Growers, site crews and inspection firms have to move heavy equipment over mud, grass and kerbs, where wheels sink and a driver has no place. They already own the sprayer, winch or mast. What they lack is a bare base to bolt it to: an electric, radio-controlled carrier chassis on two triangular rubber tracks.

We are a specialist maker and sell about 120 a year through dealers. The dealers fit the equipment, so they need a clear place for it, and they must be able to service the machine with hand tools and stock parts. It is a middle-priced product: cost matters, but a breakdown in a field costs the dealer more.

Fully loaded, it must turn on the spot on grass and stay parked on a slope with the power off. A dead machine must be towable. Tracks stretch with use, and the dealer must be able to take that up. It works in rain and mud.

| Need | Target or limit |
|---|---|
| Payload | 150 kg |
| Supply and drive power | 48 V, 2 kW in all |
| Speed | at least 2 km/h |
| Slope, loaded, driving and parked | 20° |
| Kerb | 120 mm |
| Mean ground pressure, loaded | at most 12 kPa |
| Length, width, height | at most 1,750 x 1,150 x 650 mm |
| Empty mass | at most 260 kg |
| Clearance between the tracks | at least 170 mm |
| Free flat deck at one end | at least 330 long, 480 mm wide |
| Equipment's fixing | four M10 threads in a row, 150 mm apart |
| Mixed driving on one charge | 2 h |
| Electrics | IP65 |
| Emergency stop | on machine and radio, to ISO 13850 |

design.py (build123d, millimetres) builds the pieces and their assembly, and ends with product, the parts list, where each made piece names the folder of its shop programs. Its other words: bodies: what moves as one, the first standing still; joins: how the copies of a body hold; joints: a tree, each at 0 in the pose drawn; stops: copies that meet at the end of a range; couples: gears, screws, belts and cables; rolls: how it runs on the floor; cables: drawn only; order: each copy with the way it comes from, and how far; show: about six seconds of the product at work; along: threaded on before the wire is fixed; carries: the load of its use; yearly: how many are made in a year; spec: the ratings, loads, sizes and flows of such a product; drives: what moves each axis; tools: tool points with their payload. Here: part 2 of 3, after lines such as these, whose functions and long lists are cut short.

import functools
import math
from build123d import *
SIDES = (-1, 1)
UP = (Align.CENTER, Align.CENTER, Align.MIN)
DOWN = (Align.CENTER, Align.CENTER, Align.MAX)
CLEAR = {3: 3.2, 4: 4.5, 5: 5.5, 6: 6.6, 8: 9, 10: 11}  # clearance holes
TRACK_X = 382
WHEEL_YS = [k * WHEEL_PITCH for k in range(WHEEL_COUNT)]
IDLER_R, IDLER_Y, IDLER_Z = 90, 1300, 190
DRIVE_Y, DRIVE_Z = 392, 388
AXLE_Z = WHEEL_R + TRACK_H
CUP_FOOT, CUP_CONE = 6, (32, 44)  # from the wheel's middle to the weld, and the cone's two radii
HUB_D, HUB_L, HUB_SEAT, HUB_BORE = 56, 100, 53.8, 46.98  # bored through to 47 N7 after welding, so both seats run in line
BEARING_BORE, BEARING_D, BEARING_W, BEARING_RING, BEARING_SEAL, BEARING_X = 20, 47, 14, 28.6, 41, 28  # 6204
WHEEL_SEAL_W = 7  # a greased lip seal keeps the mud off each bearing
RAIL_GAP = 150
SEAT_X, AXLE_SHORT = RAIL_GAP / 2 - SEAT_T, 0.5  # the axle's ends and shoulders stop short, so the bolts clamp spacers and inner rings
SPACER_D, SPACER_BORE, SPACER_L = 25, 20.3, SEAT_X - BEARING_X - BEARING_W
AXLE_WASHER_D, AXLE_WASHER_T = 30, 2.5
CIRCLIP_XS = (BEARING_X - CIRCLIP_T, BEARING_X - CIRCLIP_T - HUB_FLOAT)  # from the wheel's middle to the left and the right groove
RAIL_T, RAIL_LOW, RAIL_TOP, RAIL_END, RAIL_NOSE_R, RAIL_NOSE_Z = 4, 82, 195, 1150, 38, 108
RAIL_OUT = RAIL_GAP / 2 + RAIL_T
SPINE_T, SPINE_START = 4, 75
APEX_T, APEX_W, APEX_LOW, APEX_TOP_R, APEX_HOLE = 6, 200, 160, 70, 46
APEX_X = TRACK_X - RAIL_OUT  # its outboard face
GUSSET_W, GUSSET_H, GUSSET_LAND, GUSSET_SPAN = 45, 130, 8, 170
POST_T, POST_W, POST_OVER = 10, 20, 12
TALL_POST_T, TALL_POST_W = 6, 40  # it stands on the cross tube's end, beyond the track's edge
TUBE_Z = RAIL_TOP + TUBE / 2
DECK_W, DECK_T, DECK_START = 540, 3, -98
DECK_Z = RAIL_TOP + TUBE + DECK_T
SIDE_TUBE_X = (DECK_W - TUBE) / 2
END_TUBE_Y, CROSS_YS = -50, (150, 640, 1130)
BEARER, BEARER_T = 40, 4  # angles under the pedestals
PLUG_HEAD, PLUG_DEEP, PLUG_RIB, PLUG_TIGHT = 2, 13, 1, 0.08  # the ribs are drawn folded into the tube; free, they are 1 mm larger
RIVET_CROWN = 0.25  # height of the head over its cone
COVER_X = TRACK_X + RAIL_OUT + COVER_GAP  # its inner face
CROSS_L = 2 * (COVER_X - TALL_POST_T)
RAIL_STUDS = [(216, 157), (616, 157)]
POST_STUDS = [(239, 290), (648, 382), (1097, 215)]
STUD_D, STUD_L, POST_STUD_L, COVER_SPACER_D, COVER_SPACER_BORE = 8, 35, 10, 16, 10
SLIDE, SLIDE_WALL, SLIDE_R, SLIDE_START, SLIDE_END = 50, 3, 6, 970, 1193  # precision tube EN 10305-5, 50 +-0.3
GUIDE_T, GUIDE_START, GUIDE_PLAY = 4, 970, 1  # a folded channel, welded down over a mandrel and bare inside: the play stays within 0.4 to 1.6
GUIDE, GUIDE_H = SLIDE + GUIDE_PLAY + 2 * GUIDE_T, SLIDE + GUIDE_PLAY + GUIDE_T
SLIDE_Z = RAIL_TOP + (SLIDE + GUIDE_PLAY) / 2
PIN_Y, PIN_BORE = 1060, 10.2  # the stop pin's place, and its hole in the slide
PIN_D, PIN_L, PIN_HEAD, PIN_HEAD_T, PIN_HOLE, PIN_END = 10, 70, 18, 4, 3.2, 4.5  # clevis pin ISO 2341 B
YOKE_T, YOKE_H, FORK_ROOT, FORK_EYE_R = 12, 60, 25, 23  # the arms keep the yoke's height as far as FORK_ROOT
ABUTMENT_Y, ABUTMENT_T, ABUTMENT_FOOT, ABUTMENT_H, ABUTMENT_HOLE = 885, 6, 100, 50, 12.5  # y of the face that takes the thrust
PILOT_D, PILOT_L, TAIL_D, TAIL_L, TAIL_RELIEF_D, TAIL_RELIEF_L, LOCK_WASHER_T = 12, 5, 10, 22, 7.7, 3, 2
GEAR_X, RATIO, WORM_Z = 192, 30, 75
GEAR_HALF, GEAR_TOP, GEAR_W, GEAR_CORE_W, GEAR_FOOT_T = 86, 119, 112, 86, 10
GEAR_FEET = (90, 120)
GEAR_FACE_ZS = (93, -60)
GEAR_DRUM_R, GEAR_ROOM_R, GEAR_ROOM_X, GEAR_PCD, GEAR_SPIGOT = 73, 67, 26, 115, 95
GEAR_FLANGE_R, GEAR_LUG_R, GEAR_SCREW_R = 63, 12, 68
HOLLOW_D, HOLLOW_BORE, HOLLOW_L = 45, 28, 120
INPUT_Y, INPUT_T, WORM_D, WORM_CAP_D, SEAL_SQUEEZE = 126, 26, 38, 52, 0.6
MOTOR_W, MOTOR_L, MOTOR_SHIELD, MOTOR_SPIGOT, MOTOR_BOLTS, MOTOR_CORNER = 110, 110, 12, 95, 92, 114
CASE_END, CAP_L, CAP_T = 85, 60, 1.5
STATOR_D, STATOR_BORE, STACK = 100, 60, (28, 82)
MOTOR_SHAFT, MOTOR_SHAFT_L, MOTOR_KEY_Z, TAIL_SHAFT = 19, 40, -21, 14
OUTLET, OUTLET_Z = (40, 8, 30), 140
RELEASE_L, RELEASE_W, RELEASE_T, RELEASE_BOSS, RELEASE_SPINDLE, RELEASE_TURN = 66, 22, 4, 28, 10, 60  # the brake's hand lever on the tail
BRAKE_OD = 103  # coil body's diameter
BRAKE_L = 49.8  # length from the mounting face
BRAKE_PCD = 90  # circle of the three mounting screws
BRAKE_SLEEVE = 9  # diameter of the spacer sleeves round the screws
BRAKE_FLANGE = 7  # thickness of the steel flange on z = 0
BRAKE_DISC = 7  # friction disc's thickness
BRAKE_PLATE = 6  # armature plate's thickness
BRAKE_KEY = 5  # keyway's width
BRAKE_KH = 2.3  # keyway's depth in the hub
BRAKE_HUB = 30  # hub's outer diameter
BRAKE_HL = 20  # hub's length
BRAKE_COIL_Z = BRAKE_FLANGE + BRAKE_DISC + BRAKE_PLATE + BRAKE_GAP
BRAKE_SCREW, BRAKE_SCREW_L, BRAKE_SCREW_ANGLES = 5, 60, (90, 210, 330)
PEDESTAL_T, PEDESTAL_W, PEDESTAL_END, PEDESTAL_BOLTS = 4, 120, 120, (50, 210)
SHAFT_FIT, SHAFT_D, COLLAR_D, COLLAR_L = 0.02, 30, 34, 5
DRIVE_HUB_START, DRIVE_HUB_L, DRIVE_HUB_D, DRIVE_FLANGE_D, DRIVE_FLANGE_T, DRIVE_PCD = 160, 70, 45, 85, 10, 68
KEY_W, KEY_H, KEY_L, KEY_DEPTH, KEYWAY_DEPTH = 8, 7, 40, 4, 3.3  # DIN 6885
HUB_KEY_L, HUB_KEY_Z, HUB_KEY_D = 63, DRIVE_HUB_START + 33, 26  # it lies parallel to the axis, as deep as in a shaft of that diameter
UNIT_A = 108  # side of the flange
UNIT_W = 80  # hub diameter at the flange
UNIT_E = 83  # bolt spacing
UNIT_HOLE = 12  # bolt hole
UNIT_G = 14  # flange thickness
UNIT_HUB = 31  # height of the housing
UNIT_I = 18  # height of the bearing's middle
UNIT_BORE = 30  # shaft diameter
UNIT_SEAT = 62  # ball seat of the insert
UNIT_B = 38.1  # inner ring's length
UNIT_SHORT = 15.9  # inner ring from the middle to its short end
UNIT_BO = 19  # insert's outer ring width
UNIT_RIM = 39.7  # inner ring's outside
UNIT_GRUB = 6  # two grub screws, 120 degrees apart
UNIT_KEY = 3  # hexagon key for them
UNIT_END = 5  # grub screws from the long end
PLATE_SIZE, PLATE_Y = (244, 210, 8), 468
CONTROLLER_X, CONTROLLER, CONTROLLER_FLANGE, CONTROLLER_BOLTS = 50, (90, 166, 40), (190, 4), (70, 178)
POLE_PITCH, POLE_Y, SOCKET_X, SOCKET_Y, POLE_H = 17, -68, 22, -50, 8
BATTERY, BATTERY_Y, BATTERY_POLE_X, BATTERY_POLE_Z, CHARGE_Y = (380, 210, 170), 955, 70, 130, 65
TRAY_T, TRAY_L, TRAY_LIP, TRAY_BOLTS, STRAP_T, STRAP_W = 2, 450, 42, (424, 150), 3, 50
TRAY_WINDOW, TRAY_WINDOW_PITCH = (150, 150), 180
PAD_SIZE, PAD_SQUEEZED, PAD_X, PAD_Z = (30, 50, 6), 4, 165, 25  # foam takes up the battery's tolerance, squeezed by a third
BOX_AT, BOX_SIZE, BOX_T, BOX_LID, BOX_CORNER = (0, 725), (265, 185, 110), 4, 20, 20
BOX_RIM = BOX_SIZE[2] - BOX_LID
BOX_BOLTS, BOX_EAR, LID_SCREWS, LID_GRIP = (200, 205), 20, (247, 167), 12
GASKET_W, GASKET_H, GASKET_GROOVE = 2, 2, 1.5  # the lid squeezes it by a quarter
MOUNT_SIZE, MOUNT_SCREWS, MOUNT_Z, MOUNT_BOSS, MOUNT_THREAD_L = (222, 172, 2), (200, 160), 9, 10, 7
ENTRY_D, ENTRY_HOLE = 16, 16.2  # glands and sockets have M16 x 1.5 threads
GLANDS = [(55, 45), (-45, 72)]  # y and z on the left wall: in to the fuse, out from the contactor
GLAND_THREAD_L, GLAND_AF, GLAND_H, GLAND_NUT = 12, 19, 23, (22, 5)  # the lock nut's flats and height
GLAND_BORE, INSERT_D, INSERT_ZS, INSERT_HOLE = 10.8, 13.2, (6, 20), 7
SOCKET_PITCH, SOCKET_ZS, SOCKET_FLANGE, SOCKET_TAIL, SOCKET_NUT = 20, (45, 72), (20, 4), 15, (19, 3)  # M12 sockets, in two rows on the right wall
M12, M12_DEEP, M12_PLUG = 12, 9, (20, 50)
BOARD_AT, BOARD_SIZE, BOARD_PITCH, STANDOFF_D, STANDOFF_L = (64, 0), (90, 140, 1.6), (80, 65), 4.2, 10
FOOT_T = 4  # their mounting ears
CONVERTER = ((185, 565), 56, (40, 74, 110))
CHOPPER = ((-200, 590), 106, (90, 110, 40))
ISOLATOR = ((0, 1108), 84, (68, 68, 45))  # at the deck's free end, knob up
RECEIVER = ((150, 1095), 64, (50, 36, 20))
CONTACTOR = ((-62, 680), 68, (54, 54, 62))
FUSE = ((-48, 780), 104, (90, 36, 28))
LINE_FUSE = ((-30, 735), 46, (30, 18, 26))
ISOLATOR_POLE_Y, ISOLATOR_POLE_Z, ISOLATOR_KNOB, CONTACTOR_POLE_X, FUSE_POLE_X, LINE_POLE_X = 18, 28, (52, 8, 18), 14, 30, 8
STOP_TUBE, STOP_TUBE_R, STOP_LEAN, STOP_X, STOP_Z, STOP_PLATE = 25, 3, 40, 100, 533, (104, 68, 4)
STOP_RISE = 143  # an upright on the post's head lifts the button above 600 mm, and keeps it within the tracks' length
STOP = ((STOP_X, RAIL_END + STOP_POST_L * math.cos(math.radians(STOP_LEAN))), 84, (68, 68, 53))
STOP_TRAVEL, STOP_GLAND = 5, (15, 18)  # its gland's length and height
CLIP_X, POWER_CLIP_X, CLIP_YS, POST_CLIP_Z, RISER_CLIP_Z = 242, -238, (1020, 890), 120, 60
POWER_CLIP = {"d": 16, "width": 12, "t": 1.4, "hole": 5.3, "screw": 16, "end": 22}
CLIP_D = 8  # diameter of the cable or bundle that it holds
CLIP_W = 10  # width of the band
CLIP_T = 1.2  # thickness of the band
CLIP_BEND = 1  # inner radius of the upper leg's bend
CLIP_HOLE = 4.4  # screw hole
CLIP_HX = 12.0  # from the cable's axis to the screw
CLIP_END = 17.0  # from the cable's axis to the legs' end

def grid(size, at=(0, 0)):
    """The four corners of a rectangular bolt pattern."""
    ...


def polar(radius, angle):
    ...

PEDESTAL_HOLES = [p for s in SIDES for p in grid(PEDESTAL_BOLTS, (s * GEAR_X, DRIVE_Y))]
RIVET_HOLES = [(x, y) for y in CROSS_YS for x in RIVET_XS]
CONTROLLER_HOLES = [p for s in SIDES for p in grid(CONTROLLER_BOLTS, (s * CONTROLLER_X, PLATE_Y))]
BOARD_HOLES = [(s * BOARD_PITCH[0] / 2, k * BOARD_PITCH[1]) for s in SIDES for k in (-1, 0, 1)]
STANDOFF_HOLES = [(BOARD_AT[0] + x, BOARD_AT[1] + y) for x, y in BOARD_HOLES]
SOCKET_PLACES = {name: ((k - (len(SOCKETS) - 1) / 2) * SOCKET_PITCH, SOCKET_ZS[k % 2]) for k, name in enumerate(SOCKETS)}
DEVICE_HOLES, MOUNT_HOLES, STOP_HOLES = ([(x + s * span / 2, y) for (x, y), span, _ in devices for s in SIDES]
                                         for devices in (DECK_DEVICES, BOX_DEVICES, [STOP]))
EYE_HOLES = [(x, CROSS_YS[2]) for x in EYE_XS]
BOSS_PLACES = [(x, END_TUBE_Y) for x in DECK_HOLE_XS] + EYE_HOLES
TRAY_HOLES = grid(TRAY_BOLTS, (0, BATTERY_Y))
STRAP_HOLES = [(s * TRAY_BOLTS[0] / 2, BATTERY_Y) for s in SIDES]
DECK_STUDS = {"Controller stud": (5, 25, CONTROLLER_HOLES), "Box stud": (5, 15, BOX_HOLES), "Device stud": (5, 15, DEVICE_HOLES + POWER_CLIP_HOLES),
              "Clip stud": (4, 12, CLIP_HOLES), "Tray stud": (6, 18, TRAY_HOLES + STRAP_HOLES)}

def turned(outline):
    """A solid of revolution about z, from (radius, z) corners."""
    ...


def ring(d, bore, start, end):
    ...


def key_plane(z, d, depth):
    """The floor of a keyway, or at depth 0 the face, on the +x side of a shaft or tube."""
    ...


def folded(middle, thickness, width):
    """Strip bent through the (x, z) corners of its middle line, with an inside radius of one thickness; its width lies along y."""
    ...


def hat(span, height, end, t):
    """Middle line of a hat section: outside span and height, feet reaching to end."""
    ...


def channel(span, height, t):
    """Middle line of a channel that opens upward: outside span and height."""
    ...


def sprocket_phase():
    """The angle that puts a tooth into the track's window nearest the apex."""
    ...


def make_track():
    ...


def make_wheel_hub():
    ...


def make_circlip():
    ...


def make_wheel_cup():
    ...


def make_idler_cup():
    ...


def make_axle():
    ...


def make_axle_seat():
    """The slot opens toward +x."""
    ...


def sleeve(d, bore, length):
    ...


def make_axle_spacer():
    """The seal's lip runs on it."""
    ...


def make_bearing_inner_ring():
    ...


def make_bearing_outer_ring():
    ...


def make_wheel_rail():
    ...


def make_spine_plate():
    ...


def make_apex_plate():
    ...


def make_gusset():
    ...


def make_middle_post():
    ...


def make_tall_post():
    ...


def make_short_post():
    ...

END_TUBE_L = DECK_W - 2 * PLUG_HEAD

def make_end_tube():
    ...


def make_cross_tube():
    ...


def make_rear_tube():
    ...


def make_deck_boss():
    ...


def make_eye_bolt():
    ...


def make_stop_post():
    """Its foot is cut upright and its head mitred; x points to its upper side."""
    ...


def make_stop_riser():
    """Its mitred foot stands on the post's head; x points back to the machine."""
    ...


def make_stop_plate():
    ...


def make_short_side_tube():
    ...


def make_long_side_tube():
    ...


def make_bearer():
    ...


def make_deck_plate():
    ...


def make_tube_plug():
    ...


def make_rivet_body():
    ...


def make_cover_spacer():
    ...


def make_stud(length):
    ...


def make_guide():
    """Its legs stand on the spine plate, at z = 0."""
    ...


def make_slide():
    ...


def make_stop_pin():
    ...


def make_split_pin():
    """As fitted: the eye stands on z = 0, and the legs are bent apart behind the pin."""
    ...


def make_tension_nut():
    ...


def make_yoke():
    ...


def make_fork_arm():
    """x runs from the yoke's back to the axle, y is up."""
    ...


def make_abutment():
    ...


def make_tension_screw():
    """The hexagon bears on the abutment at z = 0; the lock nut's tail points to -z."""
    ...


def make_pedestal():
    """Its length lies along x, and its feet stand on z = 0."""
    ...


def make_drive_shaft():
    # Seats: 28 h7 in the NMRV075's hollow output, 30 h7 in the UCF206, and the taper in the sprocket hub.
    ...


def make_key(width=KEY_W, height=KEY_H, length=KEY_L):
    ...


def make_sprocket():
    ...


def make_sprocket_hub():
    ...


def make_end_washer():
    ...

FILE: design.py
def make_unit_housing():
    with BuildPart() as housing:
        with BuildSketch():
            RectangleRounded(UNIT_A, UNIT_A, (UNIT_A - UNIT_E) / 2)
        extrude(amount=UNIT_G)
        fillet(housing.edges().group_by(Axis.Z)[-1], 1.5)
        with Locations((0, 0, UNIT_G)):
            Cone(UNIT_W / 2 - 0.5, 0.46 * UNIT_W, UNIT_HUB - UNIT_G, align=(Align.CENTER, Align.CENTER, Align.MIN))
        with Locations(Pos(0, 0, (UNIT_G + UNIT_HUB) / 2 + 1) * Rot(0, 0, -90) * Rot(0, 90, 0)):  # the grease nipple
            Cylinder(3.5, UNIT_W / 2 + 4, align=(Align.CENTER, Align.CENTER, Align.MIN))
            Cylinder(2.2, UNIT_W / 2 + 8, align=(Align.CENTER, Align.CENTER, Align.MIN))
        with Locations((0, 0, UNIT_I)):
            Sphere(UNIT_SEAT / 2 + 0.05, mode=Mode.SUBTRACT)  # the insert swivels in this seat
        with Locations((0, 0, UNIT_I / 2)):
            Box(UNIT_SEAT + 0.1, UNIT_BO + 0.6, UNIT_I, mode=Mode.SUBTRACT)  # the insert goes in here, turned on edge
        Cylinder(0.42 * UNIT_A, 0.7 * UNIT_G, mode=Mode.SUBTRACT)  # the back is hollow
        with GridLocations(UNIT_E, UNIT_E, 2, 2):
            Cylinder(UNIT_HOLE / 2, 3 * UNIT_G, mode=Mode.SUBTRACT)
    return housing.part


def make_unit_outer_ring():
    with BuildPart() as ring:
        Sphere(UNIT_SEAT / 2)
        Cylinder(UNIT_SEAT, UNIT_BO, mode=Mode.INTERSECT)
        Cylinder(UNIT_RIM / 2 + 0.05, UNIT_BO, mode=Mode.SUBTRACT)
        with Locations((0, 0, -UNIT_BO / 2), (0, 0, UNIT_BO / 2)):
            Cylinder(0.2 * UNIT_RIM + 0.3 * UNIT_SEAT, 2.4, mode=Mode.SUBTRACT)  # the seals lie a little deep
    return Pos(0, 0, UNIT_I) * ring.part


def make_unit_inner_ring():
    with BuildPart() as ring:
        Cylinder(UNIT_RIM / 2, UNIT_B, align=(Align.CENTER, Align.CENTER, Align.MIN))
        chamfer(ring.edges().filter_by(GeomType.CIRCLE), 0.6)
        Cylinder(UNIT_BORE / 2, 3 * UNIT_B, mode=Mode.SUBTRACT)
        for turn in (-100, 20):
            side = Pos(0, 0, UNIT_B - UNIT_END) * Rot(0, 0, turn) * Pos(UNIT_RIM / 2, 0, 0) * Rot(0, 90, 0)
            with Locations(side):
                Cylinder(UNIT_GRUB / 2, 1.6, mode=Mode.SUBTRACT)  # a grub screw, just under the surface
            with BuildSketch(Plane(side)):
                RegularPolygon(UNIT_KEY / math.sqrt(3), 6)
            extrude(amount=-3, mode=Mode.SUBTRACT)
    return Pos(0, 0, UNIT_I - UNIT_SHORT) * ring.part


# ---------------------------------------------------------------- worm gearbox, bought: output axis along x, motor toward +y

WORM_AXIS = Pos(0, 0, WORM_Z) * Rot(-90, 0, 0)


def gear_side(s):
    """The round side of the gearbox with its flange of eight lugs, and the seats of bearing and seal."""
    plane = Plane((0, 0, 0), x_dir=(0, 1, 0), z_dir=(s, 0, 0))
    core, face = GEAR_CORE_W / 2, GEAR_W / 2
    with BuildPart() as side:
        add(plane * ring(2 * GEAR_ROOM_R, 75, GEAR_ROOM_X, core))
        add(plane * ring(2 * GEAR_DRUM_R, 75, core, core + 1))
        add(plane * ring(2 * GEAR_DRUM_R, 62, core + 1, core + 4))
        with BuildSketch(plane.offset(core + 4)) as flange:
            Circle(GEAR_FLANGE_R)
            with PolarLocations(GEAR_PCD / 2, 8):
                Circle(GEAR_LUG_R)
            fillet([v for v in flange.vertices() if abs(Vector(v).length - GEAR_FLANGE_R) < 0.01], GEAR_LUG_R)
            Circle(GEAR_PCD / 2 + 3, mode=Mode.SUBTRACT)
            with PolarLocations(GEAR_PCD / 2, 8):
                Circle(8.5)
                Circle(4, mode=Mode.SUBTRACT)
        extrude(amount=6)
        add(plane * ring(GEAR_SPIGOT, 62, core + 4, face - 3))
        add(plane * ring(GEAR_SPIGOT, GEAR_SPIGOT - 12, face - 3, face))
        add(plane * ring(70, 62, face - 3, face))
    return side.part


def make_gear_housing():
    wall, foot, pad = GEAR_HALF - 7, GEAR_HALF - GEAR_FOOT_T, 42
    corners = [(a, z, b) for a in SIDES for z, b in ((-GEAR_HALF, 1), (GEAR_TOP, -1))]
    with BuildPart() as housing:
        with BuildSketch(Plane.YZ):
            with Locations((0, -wall)):
                RectangleRounded(2 * wall, wall + GEAR_TOP - 9, 6, align=(Align.CENTER, Align.MIN))
        extrude(amount=GEAR_CORE_W / 2, both=True)
        with BuildSketch(Plane.YZ):  # cooling fins on the sides, and ribs on the end
            with Locations((0, 93)), GridLocations(0, 8, 1, 5):
                SlotOverall(2 * (GEAR_HALF - pad) - 4, 3.5)
            with Locations((11 - wall, 60)), GridLocations(2 * wall - 22, 8, 2, 2, align=(Align.MIN, Align.CENTER)):
                SlotOverall(20, 3.5)
        extrude(amount=GEAR_CORE_W / 2 + 7, both=True)
        with Locations((0, 0, 93)), GridLocations(0, 2 * (GEAR_HALF - pad), 1, 2):  # upright ribs frame the fins
            Box(GEAR_CORE_W + 14, 4, 46)
        with Locations(*[(0, -wall, z) for z in (25, 3, -19)]):
            Box(GEAR_CORE_W, 10, 3.5)
        with Locations((0, 0, GEAR_TOP - 6)), GridLocations(16, 0, 6, 1):
            Box(3.5, 2 * (GEAR_HALF - pad) + 2, 9)
        with BuildSketch(Plane.YZ):  # four corner feet
            for a, z, b in corners:
                Polygon(*[(a * y, z + b * h) for y, h in ((GEAR_HALF, 0), (GEAR_HALF, pad + 3), (foot, pad + 3), (foot, GEAR_FOOT_T),
                                                           (GEAR_HALF - pad, GEAR_FOOT_T), (GEAR_HALF - pad, 0))][::-a * b], align=None)
        extrude(amount=GEAR_W / 2, both=True)
        with Locations(*[(s * GEAR_W / 2, a * GEAR_FEET[1] / 2, z + b * (GEAR_FOOT_T + 13)) for s in SIDES for a, z, b in corners]):
            Box(44, 2 * foot - GEAR_FEET[1], 26, mode=Mode.SUBTRACT)  # pockets for the nuts
        with Locations(*[(x, y, z + b * GEAR_FOOT_T / 2) for x, y in grid(GEAR_FEET) for _, z, b in corners[:2]]):
            Cylinder(CLEAR[10] / 2, GEAR_FOOT_T + 2, mode=Mode.SUBTRACT)
        with Locations(*[Pos(s * GEAR_FEET[0] / 2, -foot, z) * Rot(90, 0, 0) for s in SIDES for z in GEAR_FACE_ZS]):
            Cylinder(CLEAR[10] / 2, GEAR_FOOT_T, align=UP, mode=Mode.SUBTRACT)
        with Locations(WORM_AXIS):  # the cap's boss and the motor flange
            with Locations((0, 0, -GEAR_HALF)):
                Cylinder(WORM_CAP_D / 2 + 11, GEAR_FOOT_T, align=UP)
            with Locations((0, 0, foot)):
                Cylinder(WORM_CAP_D / 2 + 14, INPUT_Y - foot, align=UP)
        with BuildSketch(Plane(WORM_AXIS).offset(INPUT_Y)):
            RectangleRounded(MOTOR_W + 2, MOTOR_W + 2, 10)
            with Locations(*grid((MOTOR_BOLTS, MOTOR_BOLTS))):
                Circle(8 / 2, mode=Mode.SUBTRACT)  # M8
        extrude(amount=-INPUT_T)
        add(WORM_AXIS * turned([(0, -GEAR_HALF), (WORM_CAP_D / 2, -GEAR_HALF), (WORM_CAP_D / 2, -61), (22, -61), (22, foot), (31, foot), (31, INPUT_Y - 4),
                                (MOTOR_SPIGOT / 2 + 0.02, INPUT_Y - 4), (MOTOR_SPIGOT / 2 + 0.02, INPUT_Y), (0, INPUT_Y)]), mode=Mode.SUBTRACT)
        with Locations(Rot(0, 90, 0)):
            Cylinder(GEAR_ROOM_R, GEAR_W, mode=Mode.SUBTRACT)
        add(gear_side(1))
    return housing.part


def make_gear_cover():
    with BuildPart() as cover:
        add(gear_side(-1))
        with Locations(Plane((-GEAR_CORE_W / 2 - 4, 0, 0), x_dir=(0, 1, 0), z_dir=(-1, 0, 0))), PolarLocations(GEAR_SCREW_R, 4, 22.5):
            add(make_cap_screw(5, 2))  # the heads of its screws
    return cover.part


def make_worm():
    """The thread, like the wheel's teeth, stays undrawn."""
    mouth = INPUT_Y - MOTOR_SHAFT_L - 2
    with BuildPart() as worm:
        add(turned([(0, -76), (12.5, -76), (12.5, -61), (15, -61), (15, -34), (WORM_D / 2, -30), (WORM_D / 2, 30), (15, 34), (15, 70), (20, 70), (20, 76),
                    (17.5, 76), (17.5, INPUT_Y - 5), (MOTOR_SHAFT / 2, INPUT_Y - 5), (MOTOR_SHAFT / 2, mouth), (0, mouth)]))
        with Locations((0, 0, mouth)):
            Box(MOTOR_SHAFT / 2 + 2.8, 6, MOTOR_SHAFT_L, align=(Align.MIN, Align.CENTER, Align.MIN), mode=Mode.SUBTRACT)
    return worm.part


def make_worm_wheel():
    with BuildPart() as wheel:
        with BuildSketch(Plane.XZ):
            Polygon((HOLLOW_D / 2, -GEAR_ROOM_X - 2), (27, -GEAR_ROOM_X - 2), (30, -8), (46, -8), (46, -15), (63, -15), (63, 15), (46, 15), (46, 8), (30, 8),
                    (27, GEAR_ROOM_X + 2), (HOLLOW_D / 2, GEAR_ROOM_X + 2), align=None)
            with Locations((WORM_Z, 0)):
                Circle(WORM_D / 2 + 0.3, mode=Mode.SUBTRACT)
        revolve(axis=Axis.Z)
    return wheel.part


def make_hollow_shaft():
    with BuildPart() as shaft:
        Cylinder(HOLLOW_D / 2, HOLLOW_L)
        Hole(HOLLOW_BORE / 2)
        Box(HOLLOW_BORE / 2 + KEYWAY_DEPTH, KEY_W, HOLLOW_L, align=(Align.MIN, Align.CENTER, Align.CENTER), mode=Mode.SUBTRACT)
    return shaft.part


def unit_bearing(bore, d, start, end):
    """A ball bearing inside a bought unit, drawn as one ring with sunk seals."""
    third, play = (d - bore) / 6, 0.03
    side = [(bore / 2 + play, 0), (bore / 2 + third / 2, 0), (bore / 2 + third / 2, 1), (d / 2 - third / 2, 1), (d / 2 - third / 2, 0), (d / 2, 0)]
    return turned([(r, start + h) for r, h in side] + [(r, end - h) for r, h in side[::-1]])


def lip_seal(bore, d, start, width=8):
    """The lip is drawn as it lies when free, a little into the shaft."""
    r, rim = bore / 2, d / 2
    section = [(r + 1, 0), (r + 3, 0), (r + 3, width - 2), (rim - 2, width - 2), (rim - 2, 0), (rim, 0), (rim, width), (r + 1, width), (r + 1, 4.5),
               (r - SEAL_SQUEEZE, 2.5), (r - SEAL_SQUEEZE, 1.5)]
    return turned([(x, start + z) for x, z in section])


def make_oil_plug():
    with BuildPart() as plug:
        Cylinder(8, 7, align=UP)
        with BuildSketch(Plane.XY.offset(7)):
            RegularPolygon(3.5, 6)
        extrude(amount=-4, mode=Mode.SUBTRACT)
    return plug.part


# ---------------------------------------------------------------- brake motor, bought: z runs from the flange to the tail, -y is up

def motor_outline():
    with BuildSketch() as outline:
        Rectangle(MOTOR_W, MOTOR_W)
        Rectangle(MOTOR_CORNER, MOTOR_CORNER, rotation=45, mode=Mode.INTERSECT)
    return outline.sketch


def make_motor_case():
    outline = motor_outline()
    with BuildPart() as case:
        with BuildSketch(Plane.XY.offset(MOTOR_SHIELD)):
            add(outline)
            Circle(STATOR_D / 2, mode=Mode.SUBTRACT)
            with PolarLocations(MOTOR_W / 2, 4), GridLocations(0, 12, 1, 4):
                Rectangle(3, 3, mode=Mode.SUBTRACT)
        extrude(amount=CASE_END - MOTOR_SHIELD)
    return case.part


def make_motor_cap():
    outline = motor_outline()
    with BuildPart() as cap:
        with BuildSketch(Plane.XY.offset(MOTOR_L)):
            add(outline)
        extrude(amount=CAP_L)
        offset(amount=-CAP_T, openings=cap.faces().sort_by(Axis.Z)[0], kind=Kind.INTERSECTION)
        with Locations((0, -(MOTOR_W + OUTLET[1]) / 2, OUTLET_Z)):
            Box(*OUTLET)  # the leads' outlet
        Hole(RELEASE_SPINDLE / 2 + 0.05)
    return cap.part


def make_release_lever():
    """On the cap at z = 0. Turned, its cam draws the brake open and stays past centre; cam and switch stay undrawn"""
    with BuildPart() as lever:
        Cylinder(RELEASE_SPINDLE / 2, CAP_L - BRAKE_L, align=DOWN)
        Cylinder(RELEASE_W / 2, RELEASE_BOSS + RELEASE_T, align=UP)
        with Locations((0, 0, RELEASE_BOSS)):
            Box(RELEASE_W, RELEASE_L, RELEASE_T, align=(Align.CENTER, Align.MAX, Align.MIN))
        fillet(lever.edges().filter_by(Axis.Z).group_by(Axis.Y)[0], 3)
    return lever.part


def make_motor_flange():
    with BuildPart() as flange:
        with BuildSketch():
            RectangleRounded(MOTOR_W, MOTOR_W, 9)
            with Locations(*grid((MOTOR_BOLTS, MOTOR_BOLTS))):
                Circle(CLEAR[8] / 2, mode=Mode.SUBTRACT)
        extrude(amount=MOTOR_SHIELD)
        Cylinder(MOTOR_SPIGOT / 2, 3, align=DOWN)
        Hole(11)
        Cylinder(BEARING_D / 2, MOTOR_SHIELD, align=UP, mode=Mode.SUBTRACT)
    return flange.part


def make_motor_shield():
    outline = motor_outline()
    with BuildPart() as shield:
        with BuildSketch(Plane.XY.offset(MOTOR_L)):
            add(outline)
            Circle(9, mode=Mode.SUBTRACT)
            with Locations(*[polar(BRAKE_PCD / 2, a) for a in BRAKE_SCREW_ANGLES]):
                Circle(BRAKE_SCREW / 2, mode=Mode.SUBTRACT)
        extrude(amount=CASE_END - MOTOR_L)
        with Locations((0, 0, CASE_END)):
            Cylinder(STATOR_D / 2, MOTOR_L - MOTOR_SHIELD - CASE_END, align=UP, mode=Mode.SUBTRACT)
        with Locations((0, 0, MOTOR_L - 2)):
            Cylinder(20, MOTOR_SHIELD, align=DOWN, mode=Mode.SUBTRACT)
    return shield.part


def make_stator():
    (a, b), bore, back = STACK, STATOR_BORE / 2, STATOR_D / 2
    return turned([(bore, a), (bore + 3, a), (bore + 5, a - 14), (back - 7, a - 14), (back - 4, a), (back, a),
                   (back, b), (back - 4, b), (back - 7, b + 14), (bore + 5, b + 14), (bore + 3, b), (bore, b)])


def make_rotor():
    (a, b), nose, tail = STACK, (MOTOR_SHAFT - SHAFT_FIT) / 2, (TAIL_SHAFT - SHAFT_FIT) / 2
    end = MOTOR_L + BRAKE_FLANGE + BRAKE_HL + 2
    with BuildPart() as rotor:
        add(turned([(0, -MOTOR_SHAFT_L), (nose, -MOTOR_SHAFT_L), (nose, -4), (10, -4), (10, BEARING_W), (12, BEARING_W), (12, a), (STATOR_BORE / 2 - 0.5, a),
                    (STATOR_BORE / 2 - 0.5, b), (12, b), (12, MOTOR_L - 22), (27, MOTOR_L - 22), (27, MOTOR_L - 17), (10, MOTOR_L - 17), (10, MOTOR_L - 14),
                    (8.5, MOTOR_L - 14), (8.5, MOTOR_L + BRAKE_FLANGE), (tail, MOTOR_L + BRAKE_FLANGE), (tail, end), (0, end)]))
        with BuildSketch(key_plane(MOTOR_KEY_Z, MOTOR_SHAFT, 3.5)):
            SlotOverall(28, 6)
        extrude(amount=6, mode=Mode.SUBTRACT)
        with BuildSketch(key_plane(MOTOR_L + BRAKE_FLANGE + BRAKE_HL / 2, TAIL_SHAFT, 3)):
            SlotOverall(16, 5)
        extrude(amount=5, mode=Mode.SUBTRACT)
    return rotor.part


def make_hall_board():
    z = MOTOR_L - MOTOR_SHIELD
    with BuildPart() as board:
        add(ring(62, 42, z - 1.6, z))
        with Locations((0, 0, z - 1.6)), PolarLocations(25, 3):
            Box(3, 4, 1.5, align=DOWN)
    return board.part


def brake_helper(d, low, high):
    """Upright round bars where the three screws pass."""
    with BuildPart() as bars:
        with Locations(*[polar(BRAKE_PCD / 2, a) + (0, 0, (low + high) / 2) for a in BRAKE_SCREW_ANGLES]):
            Cylinder(d / 2, high - low)
    return bars.part


def make_brake_body():
    """With its flange, sleeves and three screws, as the motor's maker fits it."""
    with BuildPart() as body:
        with Locations((0, 0, BRAKE_COIL_Z)):
            Cylinder(BRAKE_OD / 2, BRAKE_L - BRAKE_COIL_Z, align=UP)
        chamfer(body.edges().group_by(Axis.Z)[-1], 0.01 * BRAKE_OD)
        with Locations((0, 0, BRAKE_L)):
            Cylinder(BRAKE_PCD * 0.36, 1.6, mode=Mode.SUBTRACT)  # shallow recess on the back
        add(brake_helper(BRAKE_SLEEVE, 0, BRAKE_COIL_Z + 1))
        Cylinder(BRAKE_OD / 2, BRAKE_FLANGE, align=UP)
        Hole(BRAKE_HUB / 2 + 0.5)
        with Locations(*[polar(BRAKE_PCD / 2, a) + (0, 0, BRAKE_L) for a in BRAKE_SCREW_ANGLES]):
            add(make_cap_screw(BRAKE_SCREW, BRAKE_SCREW_L))
    return body.part


def make_brake_plate():
    low = BRAKE_FLANGE + BRAKE_DISC
    with BuildPart() as plate:
        with Locations((0, 0, low + BRAKE_PLATE / 2)):
            Cylinder(BRAKE_OD / 2 - 0.5, BRAKE_PLATE)
            Cylinder(BRAKE_HUB / 2 + 0.5, BRAKE_PLATE, mode=Mode.SUBTRACT)
        add(brake_helper(BRAKE_SLEEVE + 0.4, low, low + BRAKE_PLATE), mode=Mode.SUBTRACT)  # it slides on the sleeves
    return plate.part


def make_brake_rotor():
    with BuildPart() as rotor:
        with Locations((0, 0, BRAKE_FLANGE + BRAKE_DISC / 2)):
            Cylinder((BRAKE_PCD - BRAKE_SLEEVE) / 2 - 1, BRAKE_DISC)
        with Locations((0, 0, BRAKE_FLANGE + BRAKE_HL / 2)):
            Cylinder(BRAKE_HUB / 2, BRAKE_HL)
            Cylinder(TAIL_SHAFT / 2, BRAKE_HL, mode=Mode.SUBTRACT)
            Box(BRAKE_KEY, TAIL_SHAFT / 2 + BRAKE_KH, BRAKE_HL, align=(Align.CENTER, Align.MIN, Align.CENTER), mode=Mode.SUBTRACT)
    return rotor.part


# ---------------------------------------------------------------- electrics

TRAY_LINE = channel(BATTERY[1] + 2 * (TRAY_T + PAD_SQUEEZED), TRAY_LIP, TRAY_T)
STRAP_LINE = hat(BATTERY[0] + 2 * (STRAP_T + PAD_SQUEEZED), BATTERY[2] + PAD_SQUEEZED + STRAP_T, TRAY_L / 2, STRAP_T)


def make_controller_plate():
    with BuildPart() as plate:
        with BuildSketch():
            RectangleRounded(*PLATE_SIZE[:2], 4)
            with Locations(*[(x, y - PLATE_Y) for x, y in CONTROLLER_HOLES]):
                Circle(CLEAR[6] / 2, mode=Mode.SUBTRACT)
        extrude(amount=PLATE_SIZE[2])
    return plate.part


def make_controller():
    width, length, height = CONTROLLER
    with BuildPart() as case:
        Box(width, length, height, align=UP)
        fillet(case.edges().filter_by(Axis.Y).group_by(Axis.Z)[-1], 4)
        Box(width, *CONTROLLER_FLANGE, align=UP)
        with Locations(*grid(CONTROLLER_BOLTS)):
            Hole(CLEAR[5] / 2)
        with Locations((0, 22, height)), GridLocations(8, 0, 10, 1):
            Box(2.5, length - 44, 6, align=UP)
        with Locations((width / 5, -length / 2, height / 2 + 2)):
            Box(34, 2, 24, mode=Mode.SUBTRACT)
        with BuildSketch(Plane.XZ.offset(length / 2)):  # the end plate's screws
            with Locations(*grid((width - 10, height - 16), (0, height / 2 + 2))):
                Circle(2.5)
        extrude(amount=1.5)
        with Locations((-width / 5, -length / 2, height / 2 + 2)), GridLocations(7, 0, 5, 1):
            Box(1.5, 2, 24, mode=Mode.SUBTRACT)  # and its grooves
        with Locations((0, POLE_Y, height)), GridLocations(POLE_PITCH, 0, 5, 1):
            Cylinder(5, POLE_H, align=UP)  # the boots of B+, U, V, W and B-
        with Locations((-SOCKET_X, SOCKET_Y, height), (SOCKET_X, SOCKET_Y, height)):
            Box(18, 9, POLE_H, align=UP)  # keyed sockets for the command and the Hall lead
    return case.part


def box_room(grow=0):
    """The box's inside, or a line that far into its wall; the lid's screws stay outside it, in the corners."""
    width, length = (size + 2 * grow for size in BOX_SIZE[:2])
    with BuildSketch(mode=Mode.PRIVATE) as room:
        Rectangle(width - 2 * BOX_T, length - 2 * BOX_CORNER)
        Rectangle(width - 2 * BOX_CORNER, length - 2 * BOX_T)
        fillet(room.vertices(), BOX_T)
    return room.sketch


def make_box_gasket():
    """Drawn at its free height."""
    with BuildPart() as gasket:
        with BuildSketch():
            add(box_room((BOX_T + GASKET_W) / 2))
            add(box_room((BOX_T - GASKET_W) / 2), mode=Mode.SUBTRACT)
        extrude(amount=GASKET_H)
    return gasket.part


def make_box_base():
    gasket, room = make_box_gasket(), box_room()
    with BuildPart() as base:
        with BuildSketch():
            RectangleRounded(*BOX_SIZE[:2], 2 * BOX_T)
        extrude(amount=BOX_RIM)
        with BuildSketch():  # its ears
            with GridLocations(BOX_BOLTS[0], 0, 2, 1):
                SlotCenterToCenter(BOX_BOLTS[1], BOX_EAR, rotation=90)
            with Locations(*grid(BOX_BOLTS)):
                Circle(CLEAR[5] / 2, mode=Mode.SUBTRACT)
        extrude(amount=FOOT_T)
        with BuildSketch(Plane.XY.offset(BOX_T)):
            add(room)
        extrude(amount=BOX_RIM, mode=Mode.SUBTRACT)
        add(Pos(0, 0, BOX_RIM - GASKET_GROOVE) * gasket, mode=Mode.SUBTRACT)
        with Locations(*[(x, y, MOUNT_Z) for x, y in grid(MOUNT_SCREWS)]):
            Cylinder(MOUNT_BOSS / 2, MOUNT_Z, align=DOWN)
            Hole(4 / 2, MOUNT_THREAD_L)  # M4
        with Locations(*[(x, y, BOX_RIM) for x, y in grid(LID_SCREWS)]):
            Hole(4 / 2, LID_GRIP)  # M4
        for s, places in zip(SIDES, (GLANDS, SOCKET_PLACES.values())):
            with Locations(*[Plane((s * BOX_SIZE[0] / 2, y, z), z_dir=(s, 0, 0)) for y, z in places]):
                Hole(ENTRY_HOLE / 2, BOX_T)
    return base.part


def make_box_hood():
    """Clear, so the board's lamp shows through it."""
    room = box_room()
    with BuildPart() as hood:
        with BuildSketch():
            RectangleRounded(*BOX_SIZE[:2], 2 * BOX_T)
        extrude(amount=BOX_LID)
        fillet(hood.edges().group_by(Axis.Z)[-1], 2)
        extrude(room, amount=BOX_LID - BOX_T, dir=(0, 0, 1), mode=Mode.SUBTRACT)
        with Locations(*[(x, y, BOX_LID) for x, y in grid(LID_SCREWS)]):
            CounterBoreHole(CLEAR[4] / 2, 4, BOX_LID - LID_GRIP)
    return hood.part


def make_mounting_plate():
    with BuildPart() as plate:
        with BuildSketch():
            RectangleRounded(*MOUNT_SIZE[:2], BOX_T)
            for d, places in ((CLEAR[4], grid(MOUNT_SCREWS)), (STANDOFF_D, STANDOFF_HOLES), (5, [(x - BOX_AT[0], y - BOX_AT[1]) for x, y in MOUNT_HOLES])):
                with Locations(*places):
                    Circle(d / 2, mode=Mode.SUBTRACT)
        extrude(amount=MOUNT_SIZE[2])
    return plate.part


def make_control_board():
    with BuildPart() as board:
        with BuildSketch():
            Rectangle(*BOARD_SIZE[:2])
            with Locations(*BOARD_HOLES):
                Circle(CLEAR[3] / 2, mode=Mode.SUBTRACT)
        extrude(amount=BOARD_SIZE[2])
    return board.part


def make_gland():
    """Body and dome nut as one, on the wall at z = 0."""
    with BuildPart() as gland:
        Cylinder(0.48 * GLAND_AF, GLAND_H, align=UP)
        fillet(gland.edges().group_by(Axis.Z)[-1], 3)
        add([hexagon(GLAND_AF, 5.5), Pos(0, 0, 6.5) * hexagon(GLAND_AF, 8)])
        Cylinder(ENTRY_D / 2, GLAND_THREAD_L, align=DOWN)
        Hole(GLAND_BORE / 2)
        add(ring(INSERT_D, 0, *INSERT_ZS), mode=Mode.SUBTRACT)
    return gland.part


def make_gland_insert():
    """As it is squeezed round its lead."""
    return ring(INSERT_D, INSERT_HOLE, *INSERT_ZS)


def make_entry_nut(flats, height):
    with BuildPart() as nut:
        add(hexagon(flats, height))
        Hole(ENTRY_D / 2)
    return nut.part


def make_panel_socket():
    """With its sealing ring, on the wall at z = 0; the contacts and their key stay undrawn"""
    d, face = SOCKET_FLANGE
    return turned([(0, -SOCKET_TAIL), (ENTRY_D / 2, -SOCKET_TAIL), (ENTRY_D / 2, 0), (d / 2, 0), (d / 2, face), (M12 / 2, face),
                   (M12 / 2, face - M12_DEEP), (0, face - M12_DEEP)])


def make_cable_plug():
    d, length = M12_PLUG
    return turned([(0, 1 - M12_DEEP), (M12 / 2, 1 - M12_DEEP), (M12 / 2, 0), (d / 2, 0), (d / 2, 0.7 * length), (0.4 * d, 0.75 * length),
                   (0.35 * d, length), (0, length)])


def make_clip_band(d=CLIP_D, width=CLIP_W, t=CLIP_T, hole=CLIP_HOLE, screw=CLIP_HX, end=CLIP_END):
    r, b = d / 2 + t / 2, CLIP_BEND + t / 2  # to the middle of the band: the loop, the upper leg's bend
    zl, zu = r + t / 2, 1.5 * t + 0.2
    fall = math.asin((zl - zu - b) / (r + b))
    xb = (r + b) * math.cos(fall)
    deg = math.degrees(fall)
    with BuildPart() as band:
        with BuildLine(Plane.XZ) as path:
            Line((end, t / 2), (0, t / 2))
            CenterArc((0, zl), r, -90, -270 - deg)
            CenterArc((xb, zu + b), b, 180 - deg, 90 + deg)
            Line((xb, zu), (end, zu))
        with BuildSketch(Plane(origin=(end, 0, t / 2), x_dir=(0, 1, 0), z_dir=(-1, 0, 0))):
            Rectangle(width, t)
        sweep(path=path.line)
        with Locations((screw, 0)):
            Cylinder(hole / 2, 10, mode=Mode.SUBTRACT)
        fillet(band.edges().filter_by(Axis.Z).group_by(Axis.X)[-1], 0.4 * width)  # the legs' rounded ends
    return band.part


def make_battery():
    with BuildPart() as pack:
        Box(*BATTERY, align=UP)
        fillet(pack.edges(), 6)
        with Locations(*[Pos(s * BATTERY_POLE_X, BATTERY[1] / 2, BATTERY_POLE_Z) * Rot(-90, 0, 0) for s in SIDES]):
            Cylinder(11, POLE_H, align=UP)  # shrouded poles
        with Locations(Pos(BATTERY[0] / 2, CHARGE_Y, BATTERY_POLE_Z) * Rot(0, 90, 0)):
            Cylinder(13, POLE_H, align=UP)  # capped charging socket
    return pack.part


def make_battery_pad():
    """Drawn at its free thickness."""
    with BuildPart() as pad:
        Box(*PAD_SIZE, align=DOWN)
    return pad.part


def make_battery_tray():
    """Its length lies along y."""
    with BuildPart() as tray:
        add(folded(TRAY_LINE, TRAY_T, TRAY_L))
        with Locations(*[(y - BATTERY_Y, x) for x, y in TRAY_HOLES + STRAP_HOLES]):
            Hole(CLEAR[6] / 2)
        with BuildSketch():
            with GridLocations(0, TRAY_WINDOW_PITCH, 1, 2):
                RectangleRounded(*TRAY_WINDOW, 10)
        extrude(amount=TRAY_T, mode=Mode.SUBTRACT)
    return tray.part


def make_battery_strap():
    with BuildPart() as strap:
        add(folded(STRAP_LINE, STRAP_T, STRAP_W))
        with Locations(*[(x, 0) for x, _ in STRAP_HOLES]):
            Hole(CLEAR[6] / 2)
    return strap.part


def device_case(device, radius=4):
    """The case of a bought device, with two ears for M5 screws."""
    _, span, (width, length, height) = device
    with BuildPart() as case:
        with BuildSketch():
            RectangleRounded(width, length, radius)
        extrude(amount=height)
        with BuildSketch():
            SlotCenterToCenter(span, 16)
            with GridLocations(span, 0, 2, 1):
                Circle(CLEAR[5] / 2, mode=Mode.SUBTRACT)
        extrude(amount=FOOT_T)
    return case.part


def make_isolator():
    (width, _, height), (knob, disc, wing) = ISOLATOR[2], ISOLATOR_KNOB
    with BuildPart() as isolator:
        add(device_case(ISOLATOR, 8))
        with Locations((0, 0, height)):
            Cylinder(knob / 2, disc, align=UP)
            Box(knob - 4, 12, disc + wing, align=UP)
        with Locations(Pos(knob / 4, 0, height + disc + wing / 2) * Rot(90, 0, 0)):
            Cylinder(3.5, knob, mode=Mode.SUBTRACT)  # for a padlock
        with Locations(*[Pos(0, s * ISOLATOR_POLE_Y, ISOLATOR_POLE_Z) * Rot(0, 90 * s, 0) for s in SIDES]):
            Cylinder(8, width / 2 + POLE_H, align=UP)  # the leads' boots
    return isolator.part

def make_contactor():
    with BuildPart() as contactor:
        add(device_case(CONTACTOR, 20))
        with Locations((0, 0, CONTACTOR[2][2])), GridLocations(2 * CONTACTOR_POLE_X, 0, 2, 1):
            Cylinder(7, POLE_H, align=UP)
    return contactor.part


def make_fuse():
    with BuildPart() as fuse:
        add(device_case(FUSE))
        with Locations((0, 0, FUSE[2][2])):
            Box(2 * FUSE_POLE_X, 20, 4, align=UP)  # the link
            with GridLocations(2 * FUSE_POLE_X, 0, 2, 1):
                Cylinder(7, POLE_H, align=UP)
    return fuse.part


def make_line_fuse():
    with BuildPart() as fuse:
        add(device_case(LINE_FUSE, 2))
        with Locations((0, 0, LINE_FUSE[2][2])), GridLocations(2 * LINE_POLE_X, 0, 2, 1):
            Cylinder(3.5, POLE_H, align=UP)
    return fuse.part


def make_converter():
    return device_case(CONVERTER)


def make_chopper():
    with BuildPart() as chopper:
        add(device_case(CHOPPER))
        with Locations((0, 0, CHOPPER[2][2])), GridLocations(8, 0, 10, 1):
            Box(4, CHOPPER[2][1], 16, mode=Mode.SUBTRACT)
    return chopper.part


def make_receiver():
    with BuildPart() as receiver:
        add(device_case(RECEIVER))
        with Locations((12, 0, RECEIVER[2][2])):
            Cone(5, 3, 90, align=UP)  # aerial
    return receiver.part


def make_stop_box():
    _, length, height = STOP[2]
    with BuildPart() as box:
        add(device_case(STOP, 5))
        with Locations((0, 0, height)):
            Cylinder(15, 11, align=UP)
        with Locations((0, 0, height + 11)):
            Hole(9.1, 2 * STOP_TRAVEL)
        with Locations(Pos(0, -length / 2, STOP_GLAND[1]) * Rot(90, 0, 0)):
            Cylinder(8, STOP_GLAND[0], align=UP)  # cable gland
    return box.part


def make_stop_button():
    collar = STOP[2][2] + 11
    with BuildPart() as button:
        with Locations((0, 0, collar + 9)):
            Cylinder(20, 19, align=UP)
            fillet(button.edges().group_by(Axis.Z)[-1], 9)
            Cylinder(9, 9 + STOP_TRAVEL, align=DOWN)
    return button.part


# ---------------------------------------------------------------- standard fasteners

HEXAGONS = {8: (13, 5.3), 10: (16, 6.4)}  # across flats, head
LOCK_NUTS = {4: (7, 3.2, 5), 5: (8, 4.7, 6.2), 6: (10, 5.2, 7), 8: (13, 6.8, 9.2), 10: (16, 8.4, 11.4)}  # across flats, hexagon, height with the nylon ring
CAPS = {3: (5.5, 2.5), 4: (7, 3), 5: (8.5, 4), 8: (13, 6)}  # head diameter, key


def hexagon(flats, height):
    with BuildPart() as head:
        Cylinder(0.58 * flats, height, align=UP)
        chamfer(head.edges().filter_by(GeomType.CIRCLE), min(0.08 * flats, height / 3))
        with BuildSketch():
            RegularPolygon(flats / 2, 6, major_radius=False)
        extrude(amount=height, mode=Mode.INTERSECT)
    return head.part


def make_bolt(d, length):
    with BuildPart() as bolt:
        add(hexagon(*HEXAGONS[d]))
        Cylinder(d / 2, length, align=DOWN)
    return bolt.part


def make_cap_screw(d, length):
    with BuildPart() as screw:
        Cylinder(CAPS[d][0] / 2, d, align=UP)
        Cylinder(d / 2, length, align=DOWN)
        with BuildSketch(Plane.XY.offset(d)):
            RegularPolygon(CAPS[d][1] / 2, 6, major_radius=False)
        extrude(amount=-0.55 * d, mode=Mode.SUBTRACT)
    return screw.part


def make_lock_nut(d):
    flats, hexagon_h, height = LOCK_NUTS[d]
    with BuildPart() as nut:
        add(hexagon(flats, hexagon_h))
        with Locations((0, 0, hexagon_h)):
            Cone(0.47 * flats, 0.4 * flats, height - hexagon_h, align=UP)
        Hole(d / 2)
    return nut.part


def make_clinch_stud(d, length):
    return turned([(0, 0), (d / 2, 0), (d / 2, length - 0.6), (d / 2 - 0.6, length), (0, length)])


def make_dome_nut():
    with BuildPart() as nut:
        add(hexagon(HEXAGONS[STUD_D][0], 6.4))
        Cylinder(6.15, 16, align=UP)
        fillet(nut.edges().group_by(Axis.Z)[-1], 6)
        Cylinder(STUD_D / 2, 9.6, align=UP, mode=Mode.SUBTRACT)
    return nut.part


# ---------------------------------------------------------------- places

FLIP = Rot(180, 0, 0)
ON_EDGE = Location(Plane.YZ)  # a flat plate's (x, y) become (y, z)
ACROSS = Location(Plane((0, 0, 0), x_dir=(0, 1, 0), z_dir=(1, 0, 0)))  # a tube along x, its y up
LENGTHWAYS = Location(Plane((0, 0, 0), x_dir=(-1, 0, 0), z_dir=(0, 1, 0)))  # a tube along y, its y up
WHEELS = [(s, y, z) for s in SIDES for y, z in [*[(y, AXLE_Z) for y in WHEEL_YS], (IDLER_Y, IDLER_Z)]]
STUDS = [(s, y, z) for s in SIDES for y, z in RAIL_STUDS + POST_STUDS[::2]]  # those that have a spacer
ON_POST = Pos(STOP_X, RAIL_END, TUBE_Z) * Rot(STOP_LEAN - 90, 0, 0) * Rot(0, 0, -90)  # the stop post's own axes
ON_RISER = Pos(*STOP[0], STOP_Z - STOP_PLATE[2] - STOP_RISE) * Rot(0, 0, -90)  # and its upright's
POST_CLIPS = [axes * Pos(STOP_TUBE / 2, 0, z) * Rot(0, 90, 0) * Rot(0, 0, -90) * Pos(-CLIP_HX, 0)
              for axes, z in ((ON_RISER, RISER_CLIP_Z), (ON_POST, POST_CLIP_Z))]  # from the button down


def facing(way, x, y, z):
    """At a point, with z turned along +x or -x."""
    return Pos(x, y, z) * Rot(0, 90 * way, 0)


def wheel_ends(offset, wheels=WHEELS):
    """On both ends of every wheel's axis, looking outward."""
    return [facing(e, s * TRACK_X + e * offset, y, z) for s, y, z in wheels for e in SIDES]


def on_axle(s, y, z, x=0):
    """x is the way by which the wheel comes out: down from the rails, ahead from a fork."""
    return facing(1, s * TRACK_X + x, y, z) * Rot(0, 0, 90 if y == IDLER_Y else 0)


def on_shaft(s, z=0):
    return Pos(s * GEAR_X, DRIVE_Y, DRIVE_Z) * Rot(sprocket_phase(), 0, 0) * facing(s, 0, 0, 0) * Pos(0, 0, z)


def on_gearbox(s):
    return Pos(s * GEAR_X, DRIVE_Y, DRIVE_Z)


def on_motor(s, z=0):
    return on_gearbox(s) * WORM_AXIS * Pos(0, 0, INPUT_Y + z)


def on_apex(s, out=0):
    return facing(s, s * (APEX_X + out), DRIVE_Y, DRIVE_Z)


def gusset_places(s):
    """Two stand against the apex plate."""
    return [Pos(s * APEX_X, DRIVE_Y + (e * GUSSET_SPAN + s * RAIL_T) / 2, RAIL_TOP) * Rot(0, 0, 90 - 90 * s) * Rot(90, 0, 0) for e in SIDES]


def on_slide(s, y):
    return Pos(s * TRACK_X, y, SLIDE_Z) * LENGTHWAYS


def on_pin(s, z=0):
    """z runs outward from the head of a tensioner's stop pin."""
    return facing(s, s * (TRACK_X + GUIDE / 2 + z), PIN_Y, SLIDE_Z)


def on_deck(at, height=0):
    return Pos(*at, DECK_Z + height)


def in_box(at, height):
    return on_deck(BOX_AT, height) * Pos(at)


def on_box_wall(s, y, z):
    return on_deck(BOX_AT) * facing(s, s * BOX_SIZE[0] / 2, y, z)


def deck_studs(name):
    d, length, places = DECK_STUDS[name]
    stud = make_clinch_stud(d, length)
    return [on_deck(at, -DECK_T) * stud for at in places]


if __name__ == "__main__":
    track, rail, spine, apex, gusset = make_track(), make_wheel_rail(), make_spine_plate(), make_apex_plate(), make_gusset()
    middle_post, tall_post, short_post = make_middle_post(), make_tall_post(), make_short_post()
    stud, post_stud, boss, eye_bolt = make_stud(STUD_L), make_stud(POST_STUD_L), make_deck_boss(), make_eye_bolt()
    axle_seat, circlip, wheel_seal = make_axle_seat(), make_circlip(), lip_seal(SPACER_D, BEARING_D, 0, WHEEL_SEAL_W)
    cross_tube, short_tube, long_tube = make_cross_tube(), make_short_side_tube(), make_long_side_tube()
    bearer, plug, rivet = make_bearer(), make_tube_plug(), make_rivet_body()
    hub, wheel_cup, idler_cup, axle, spacer = make_wheel_hub(), make_wheel_cup(), make_idler_cup(), make_axle(), make_axle_spacer()
    inner_ring, outer_ring, axle_washer = make_bearing_inner_ring(), make_bearing_outer_ring(), sleeve(AXLE_WASHER_D, 10.5, AXLE_WASHER_T)
    guide, slide, tension_nut, yoke, fork_arm, abutment = make_guide(), make_slide(), make_tension_nut(), make_yoke(), make_fork_arm(), make_abutment()
    tension_screw, lock_washer, stop_pin, split_pin = make_tension_screw(), sleeve(20, 10.5, LOCK_WASHER_T), make_stop_pin(), make_split_pin()
    cover_spacer, dome_nut = make_cover_spacer(), make_dome_nut()
    pedestal, shaft, key, hub_key = make_pedestal(), make_drive_shaft(), make_key(), make_key(length=HUB_KEY_L)
    sprocket, sprocket_hub, end_washer = make_sprocket(), make_sprocket_hub(), make_end_washer()
    unit_housing, unit_outer, unit_inner = make_unit_housing(), make_unit_outer_ring(), make_unit_inner_ring()
    housing, gear_cover, worm = make_gear_housing(), make_gear_cover(), make_worm()
    worm_wheel, hollow, oil_plug = make_worm_wheel(), make_hollow_shaft(), make_oil_plug()
    output_bearing, worm_bearing, input_bearing = unit_bearing(HOLLOW_D, 75, 28, 44), unit_bearing(25, WORM_CAP_D, -76, -61), unit_bearing(35, 62, 76, 90)
    output_seal, input_seal, worm_cap = lip_seal(HOLLOW_D, 62, 47), lip_seal(35, 62, 100), ring(WORM_CAP_D, 0, 1 - GEAR_HALF, 8 - GEAR_HALF)
    case, motor_flange, shield, motor_cap = make_motor_case(), make_motor_flange(), make_motor_shield(), make_motor_cap()
    stator, rotor, hall_board = make_stator(), make_rotor(), make_hall_board()
    nose_bearing, tail_bearing = unit_bearing(BEARING_BORE, BEARING_D, 0, BEARING_W), unit_bearing(17, 40, MOTOR_L - 14, MOTOR_L - 2)
    brake_body, brake_plate, release_lever = make_brake_body(), make_brake_plate(), make_release_lever()
    brake_disc, motor_key, brake_key = make_brake_rotor(), make_key(6, 6, 28), make_key(5, 5, 16)
    controller, standoff, clip, pad = make_controller(), sleeve(STANDOFF_D, 3, STANDOFF_L), make_clip_band(), make_battery_pad()
    gland, gland_insert, gland_nut = make_gland(), make_gland_insert(), make_entry_nut(*GLAND_NUT)
    socket, socket_nut, cable_plug = make_panel_socket(), make_entry_nut(*SOCKET_NUT), make_cable_plug()
    power_clip, mount_stud = make_clip_band(**POWER_CLIP), make_clinch_stud(5, 15)
    m10x25, m10x30, m10x35, m8x25 = make_bolt(10, 25), make_bolt(10, 30), make_bolt(10, 35), make_bolt(8, 25)
    m4_nut, m5_nut, m6_nut, m8_nut, m10_nut = (make_lock_nut(d) for d in LOCK_NUTS)
    cap_8x25, cap_5x16, cap_4x20, cap_4x8, cap_3x6 = (make_cap_screw(*size) for size in ((8, 25), (5, 16), (4, 20), (4, 8), (3, 6)))
    road_wheels, idlers = [w for w in WHEELS if w[1] != IDLER_Y], [w for w in WHEELS if w[1] == IDLER_Y]
    post_x, foot_z = TRACK_X + RAIL_OUT - POST_T / 2, DRIVE_Z - GEAR_HALF
    gear_feet = [p for s in SIDES for p in grid(GEAR_FEET, (s * GEAR_X, DRIVE_Y))]
    unit_bolts = grid((UNIT_E, UNIT_E))
    shaft_ends = [p for s in SIDES for p in (on_shaft(s, -HOLLOW_L / 2) * FLIP, on_shaft(s, DRIVE_HUB_START + DRIVE_HUB_L))]
    quarter = Rot(0, 0, 90)

    assembly = Compound(children=[
        *[Pos(s * TRACK_X + x, 0, 0) * ON_EDGE * rail for s in SIDES for x in (-RAIL_OUT, RAIL_GAP / 2)],  # Wheel rail
        *[Pos(s * TRACK_X, SPINE_START, RAIL_TOP - SPINE_T) * spine for s in SIDES],  # Spine plate
        *[Pos(s * (APEX_X - APEX_T / 2) - APEX_T / 2, DRIVE_Y, DRIVE_Z) * ON_EDGE * apex for s in SIDES],  # Apex plate
        *[place * gusset for s in SIDES for place in gusset_places(s)],  # Gusset
        *[Pos(s * post_x, POST_STUDS[0][0], RAIL_TOP) * middle_post for s in SIDES],  # Middle post
        *[Pos(s * (COVER_X - TALL_POST_T / 2), CROSS_YS[1], RAIL_TOP) * tall_post for s in SIDES],  # Tall post
        *[Pos(s * post_x, POST_STUDS[2][0], RAIL_TOP) * short_post for s in SIDES],  # Short post
        *[facing(s, s * (TRACK_X + RAIL_OUT), y, z) * stud for s, y, z in STUDS],  # Cover stud
        *[facing(s, s * COVER_X, *POST_STUDS[1]) * post_stud for s in SIDES],  # Post stud
        *[on_axle(*wheel, x) * axle_seat for wheel in WHEELS for x in (-RAIL_GAP / 2, SEAT_X)],  # Axle seat
        *[Pos(s * TRACK_X, (GUIDE_START + RAIL_END) / 2, RAIL_TOP) * guide for s in SIDES],  # Guide
        *[Pos(s * TRACK_X, ABUTMENT_Y, RAIL_TOP) * Rot(0, 0, 180) * ACROSS * abutment for s in SIDES],  # Abutment
        Pos(0, END_TUBE_Y, TUBE_Z) * ACROSS * make_end_tube(),  # End tube-1
        *[Pos(0, y, TUBE_Z) * ACROSS * cross_tube for y in CROSS_YS[:2]],  # Cross tube
        Pos(0, CROSS_YS[2], TUBE_Z) * ACROSS * make_rear_tube(),  # Rear tube-1
        *[Pos(s * (SIDE_TUBE_X - PLUG_HEAD), (END_TUBE_Y + CROSS_YS[0]) / 2, TUBE_Z) * LENGTHWAYS * short_tube for s in SIDES],  # Short side tube
        *[Pos(s * SIDE_TUBE_X, (a + b) / 2, TUBE_Z) * LENGTHWAYS * long_tube for a, b in zip(CROSS_YS, CROSS_YS[1:]) for s in SIDES],  # Long side tube
        *[Pos(0, DRIVE_Y + e * (PEDESTAL_BOLTS[1] + BEARER) / 2, DECK_Z - DECK_T) * Rot(0, 0, 90 - 90 * e) * FLIP * ACROSS * bearer for e in SIDES],  # Bearer
        *[Pos(*at, RAIL_TOP) * boss for at in BOSS_PLACES],  # Deck boss
        ON_POST * make_stop_post(),  # Stop post-1
        ON_RISER * make_stop_riser(),  # Stop riser-1
        Pos(*STOP[0], STOP_Z - STOP_PLATE[2]) * make_stop_plate(),  # Stop plate-1
        Pos(0, 0, DECK_Z - DECK_T) * make_deck_plate(),  # Deck plate-1
        *[on_deck(at) * quarter * eye_bolt for at in EYE_HOLES],  # Eye bolt
        *[on_deck(at, -RIVET_CROWN) * rivet for at in RIVET_HOLES],  # Rivet
        *deck_studs("Controller stud"),  # Controller stud
        *deck_studs("Box stud"),  # Box stud
        *deck_studs("Device stud"),  # Device stud
        *deck_studs("Clip stud"),  # Clip stud
        *deck_studs("Tray stud"),  # Tray stud
        *[facing(s, s * length / 2, y, TUBE_Z) * plug for y, length in ((END_TUBE_Y, END_TUBE_L), (CROSS_YS[0], CROSS_L)) for s in SIDES],  # Tube plug

        *[facing(1, s * TRACK_X, y, z) * hub for s, y, z in WHEELS],  # Wheel hub
        *[place * wheel_cup for place in wheel_ends(CUP_FOOT, road_wheels)],  # Wheel cup
        *[place * idler_cup for place in wheel_ends(CUP_FOOT, idlers)],  # Idler cup
        *[facing(e, s * TRACK_X + e * x, y, z) * circlip for s, y, z in WHEELS for e, x in zip(SIDES, CIRCLIP_XS)],  # Circlip
        *[place * outer_ring for place in wheel_ends(BEARING_X)],  # Bearing outer ring
        *[place * inner_ring for place in wheel_ends(BEARING_X)],  # Bearing inner ring
        *[on_axle(*wheel) * axle for wheel in WHEELS],  # Axle
        *[place * spacer for place in wheel_ends(BEARING_X + BEARING_W)],  # Axle spacer
        *[place * wheel_seal for place in wheel_ends(HUB_L / 2 - WHEEL_SEAL_W)],  # Wheel seal
        *[place * axle_washer for place in wheel_ends(RAIL_OUT)],  # Axle washer
        *[place * m10x25 for place in wheel_ends(RAIL_OUT + AXLE_WASHER_T)],  # Axle bolt

        *[on_slide(s, (SLIDE_START + SLIDE_END) / 2) * slide for s in SIDES],  # Slide
        *[on_slide(s, SLIDE_START) * tension_nut for s in SIDES],  # Tension nut
        *[Pos(s * TRACK_X, SLIDE_END + YOKE_T / 2, SLIDE_Z) * ACROSS * yoke for s in SIDES],  # Yoke
        *[Pos(s * TRACK_X + x, SLIDE_END, SLIDE_Z) * ON_EDGE * fork_arm for s in SIDES for x in (-RAIL_OUT, RAIL_GAP / 2)],  # Fork arm
        *[on_slide(s, ABUTMENT_Y) * tension_screw for s in SIDES],  # Tension screw
        *[on_slide(s, ABUTMENT_Y - ABUTMENT_T) * FLIP * lock_washer for s in SIDES],  # Lock washer
        *[on_slide(s, ABUTMENT_Y - ABUTMENT_T - LOCK_WASHER_T) * FLIP * m10_nut for s in SIDES],  # Lock nut
        *[on_pin(s) * stop_pin for s in SIDES],  # Stop pin
        *[on_pin(s, -GUIDE - AXLE_WASHER_T - 1) * axle_washer for s in SIDES],  # Pin washer
        *[Pos(on_pin(s, PIN_END - PIN_L).position) * Pos(0, 0, PIN_D / 2) * quarter * split_pin for s in SIDES],  # Split pin

        *[on_deck((s * GEAR_X, DRIVE_Y)) * quarter * pedestal for s in SIDES],  # Pedestal
        *[on_deck(at, -DECK_T - BEARER_T) * FLIP * m8x25 for at in PEDESTAL_HOLES],  # Pedestal bolt
        *[on_deck(at, PEDESTAL_T) * m8_nut for at in PEDESTAL_HOLES],  # Pedestal nut
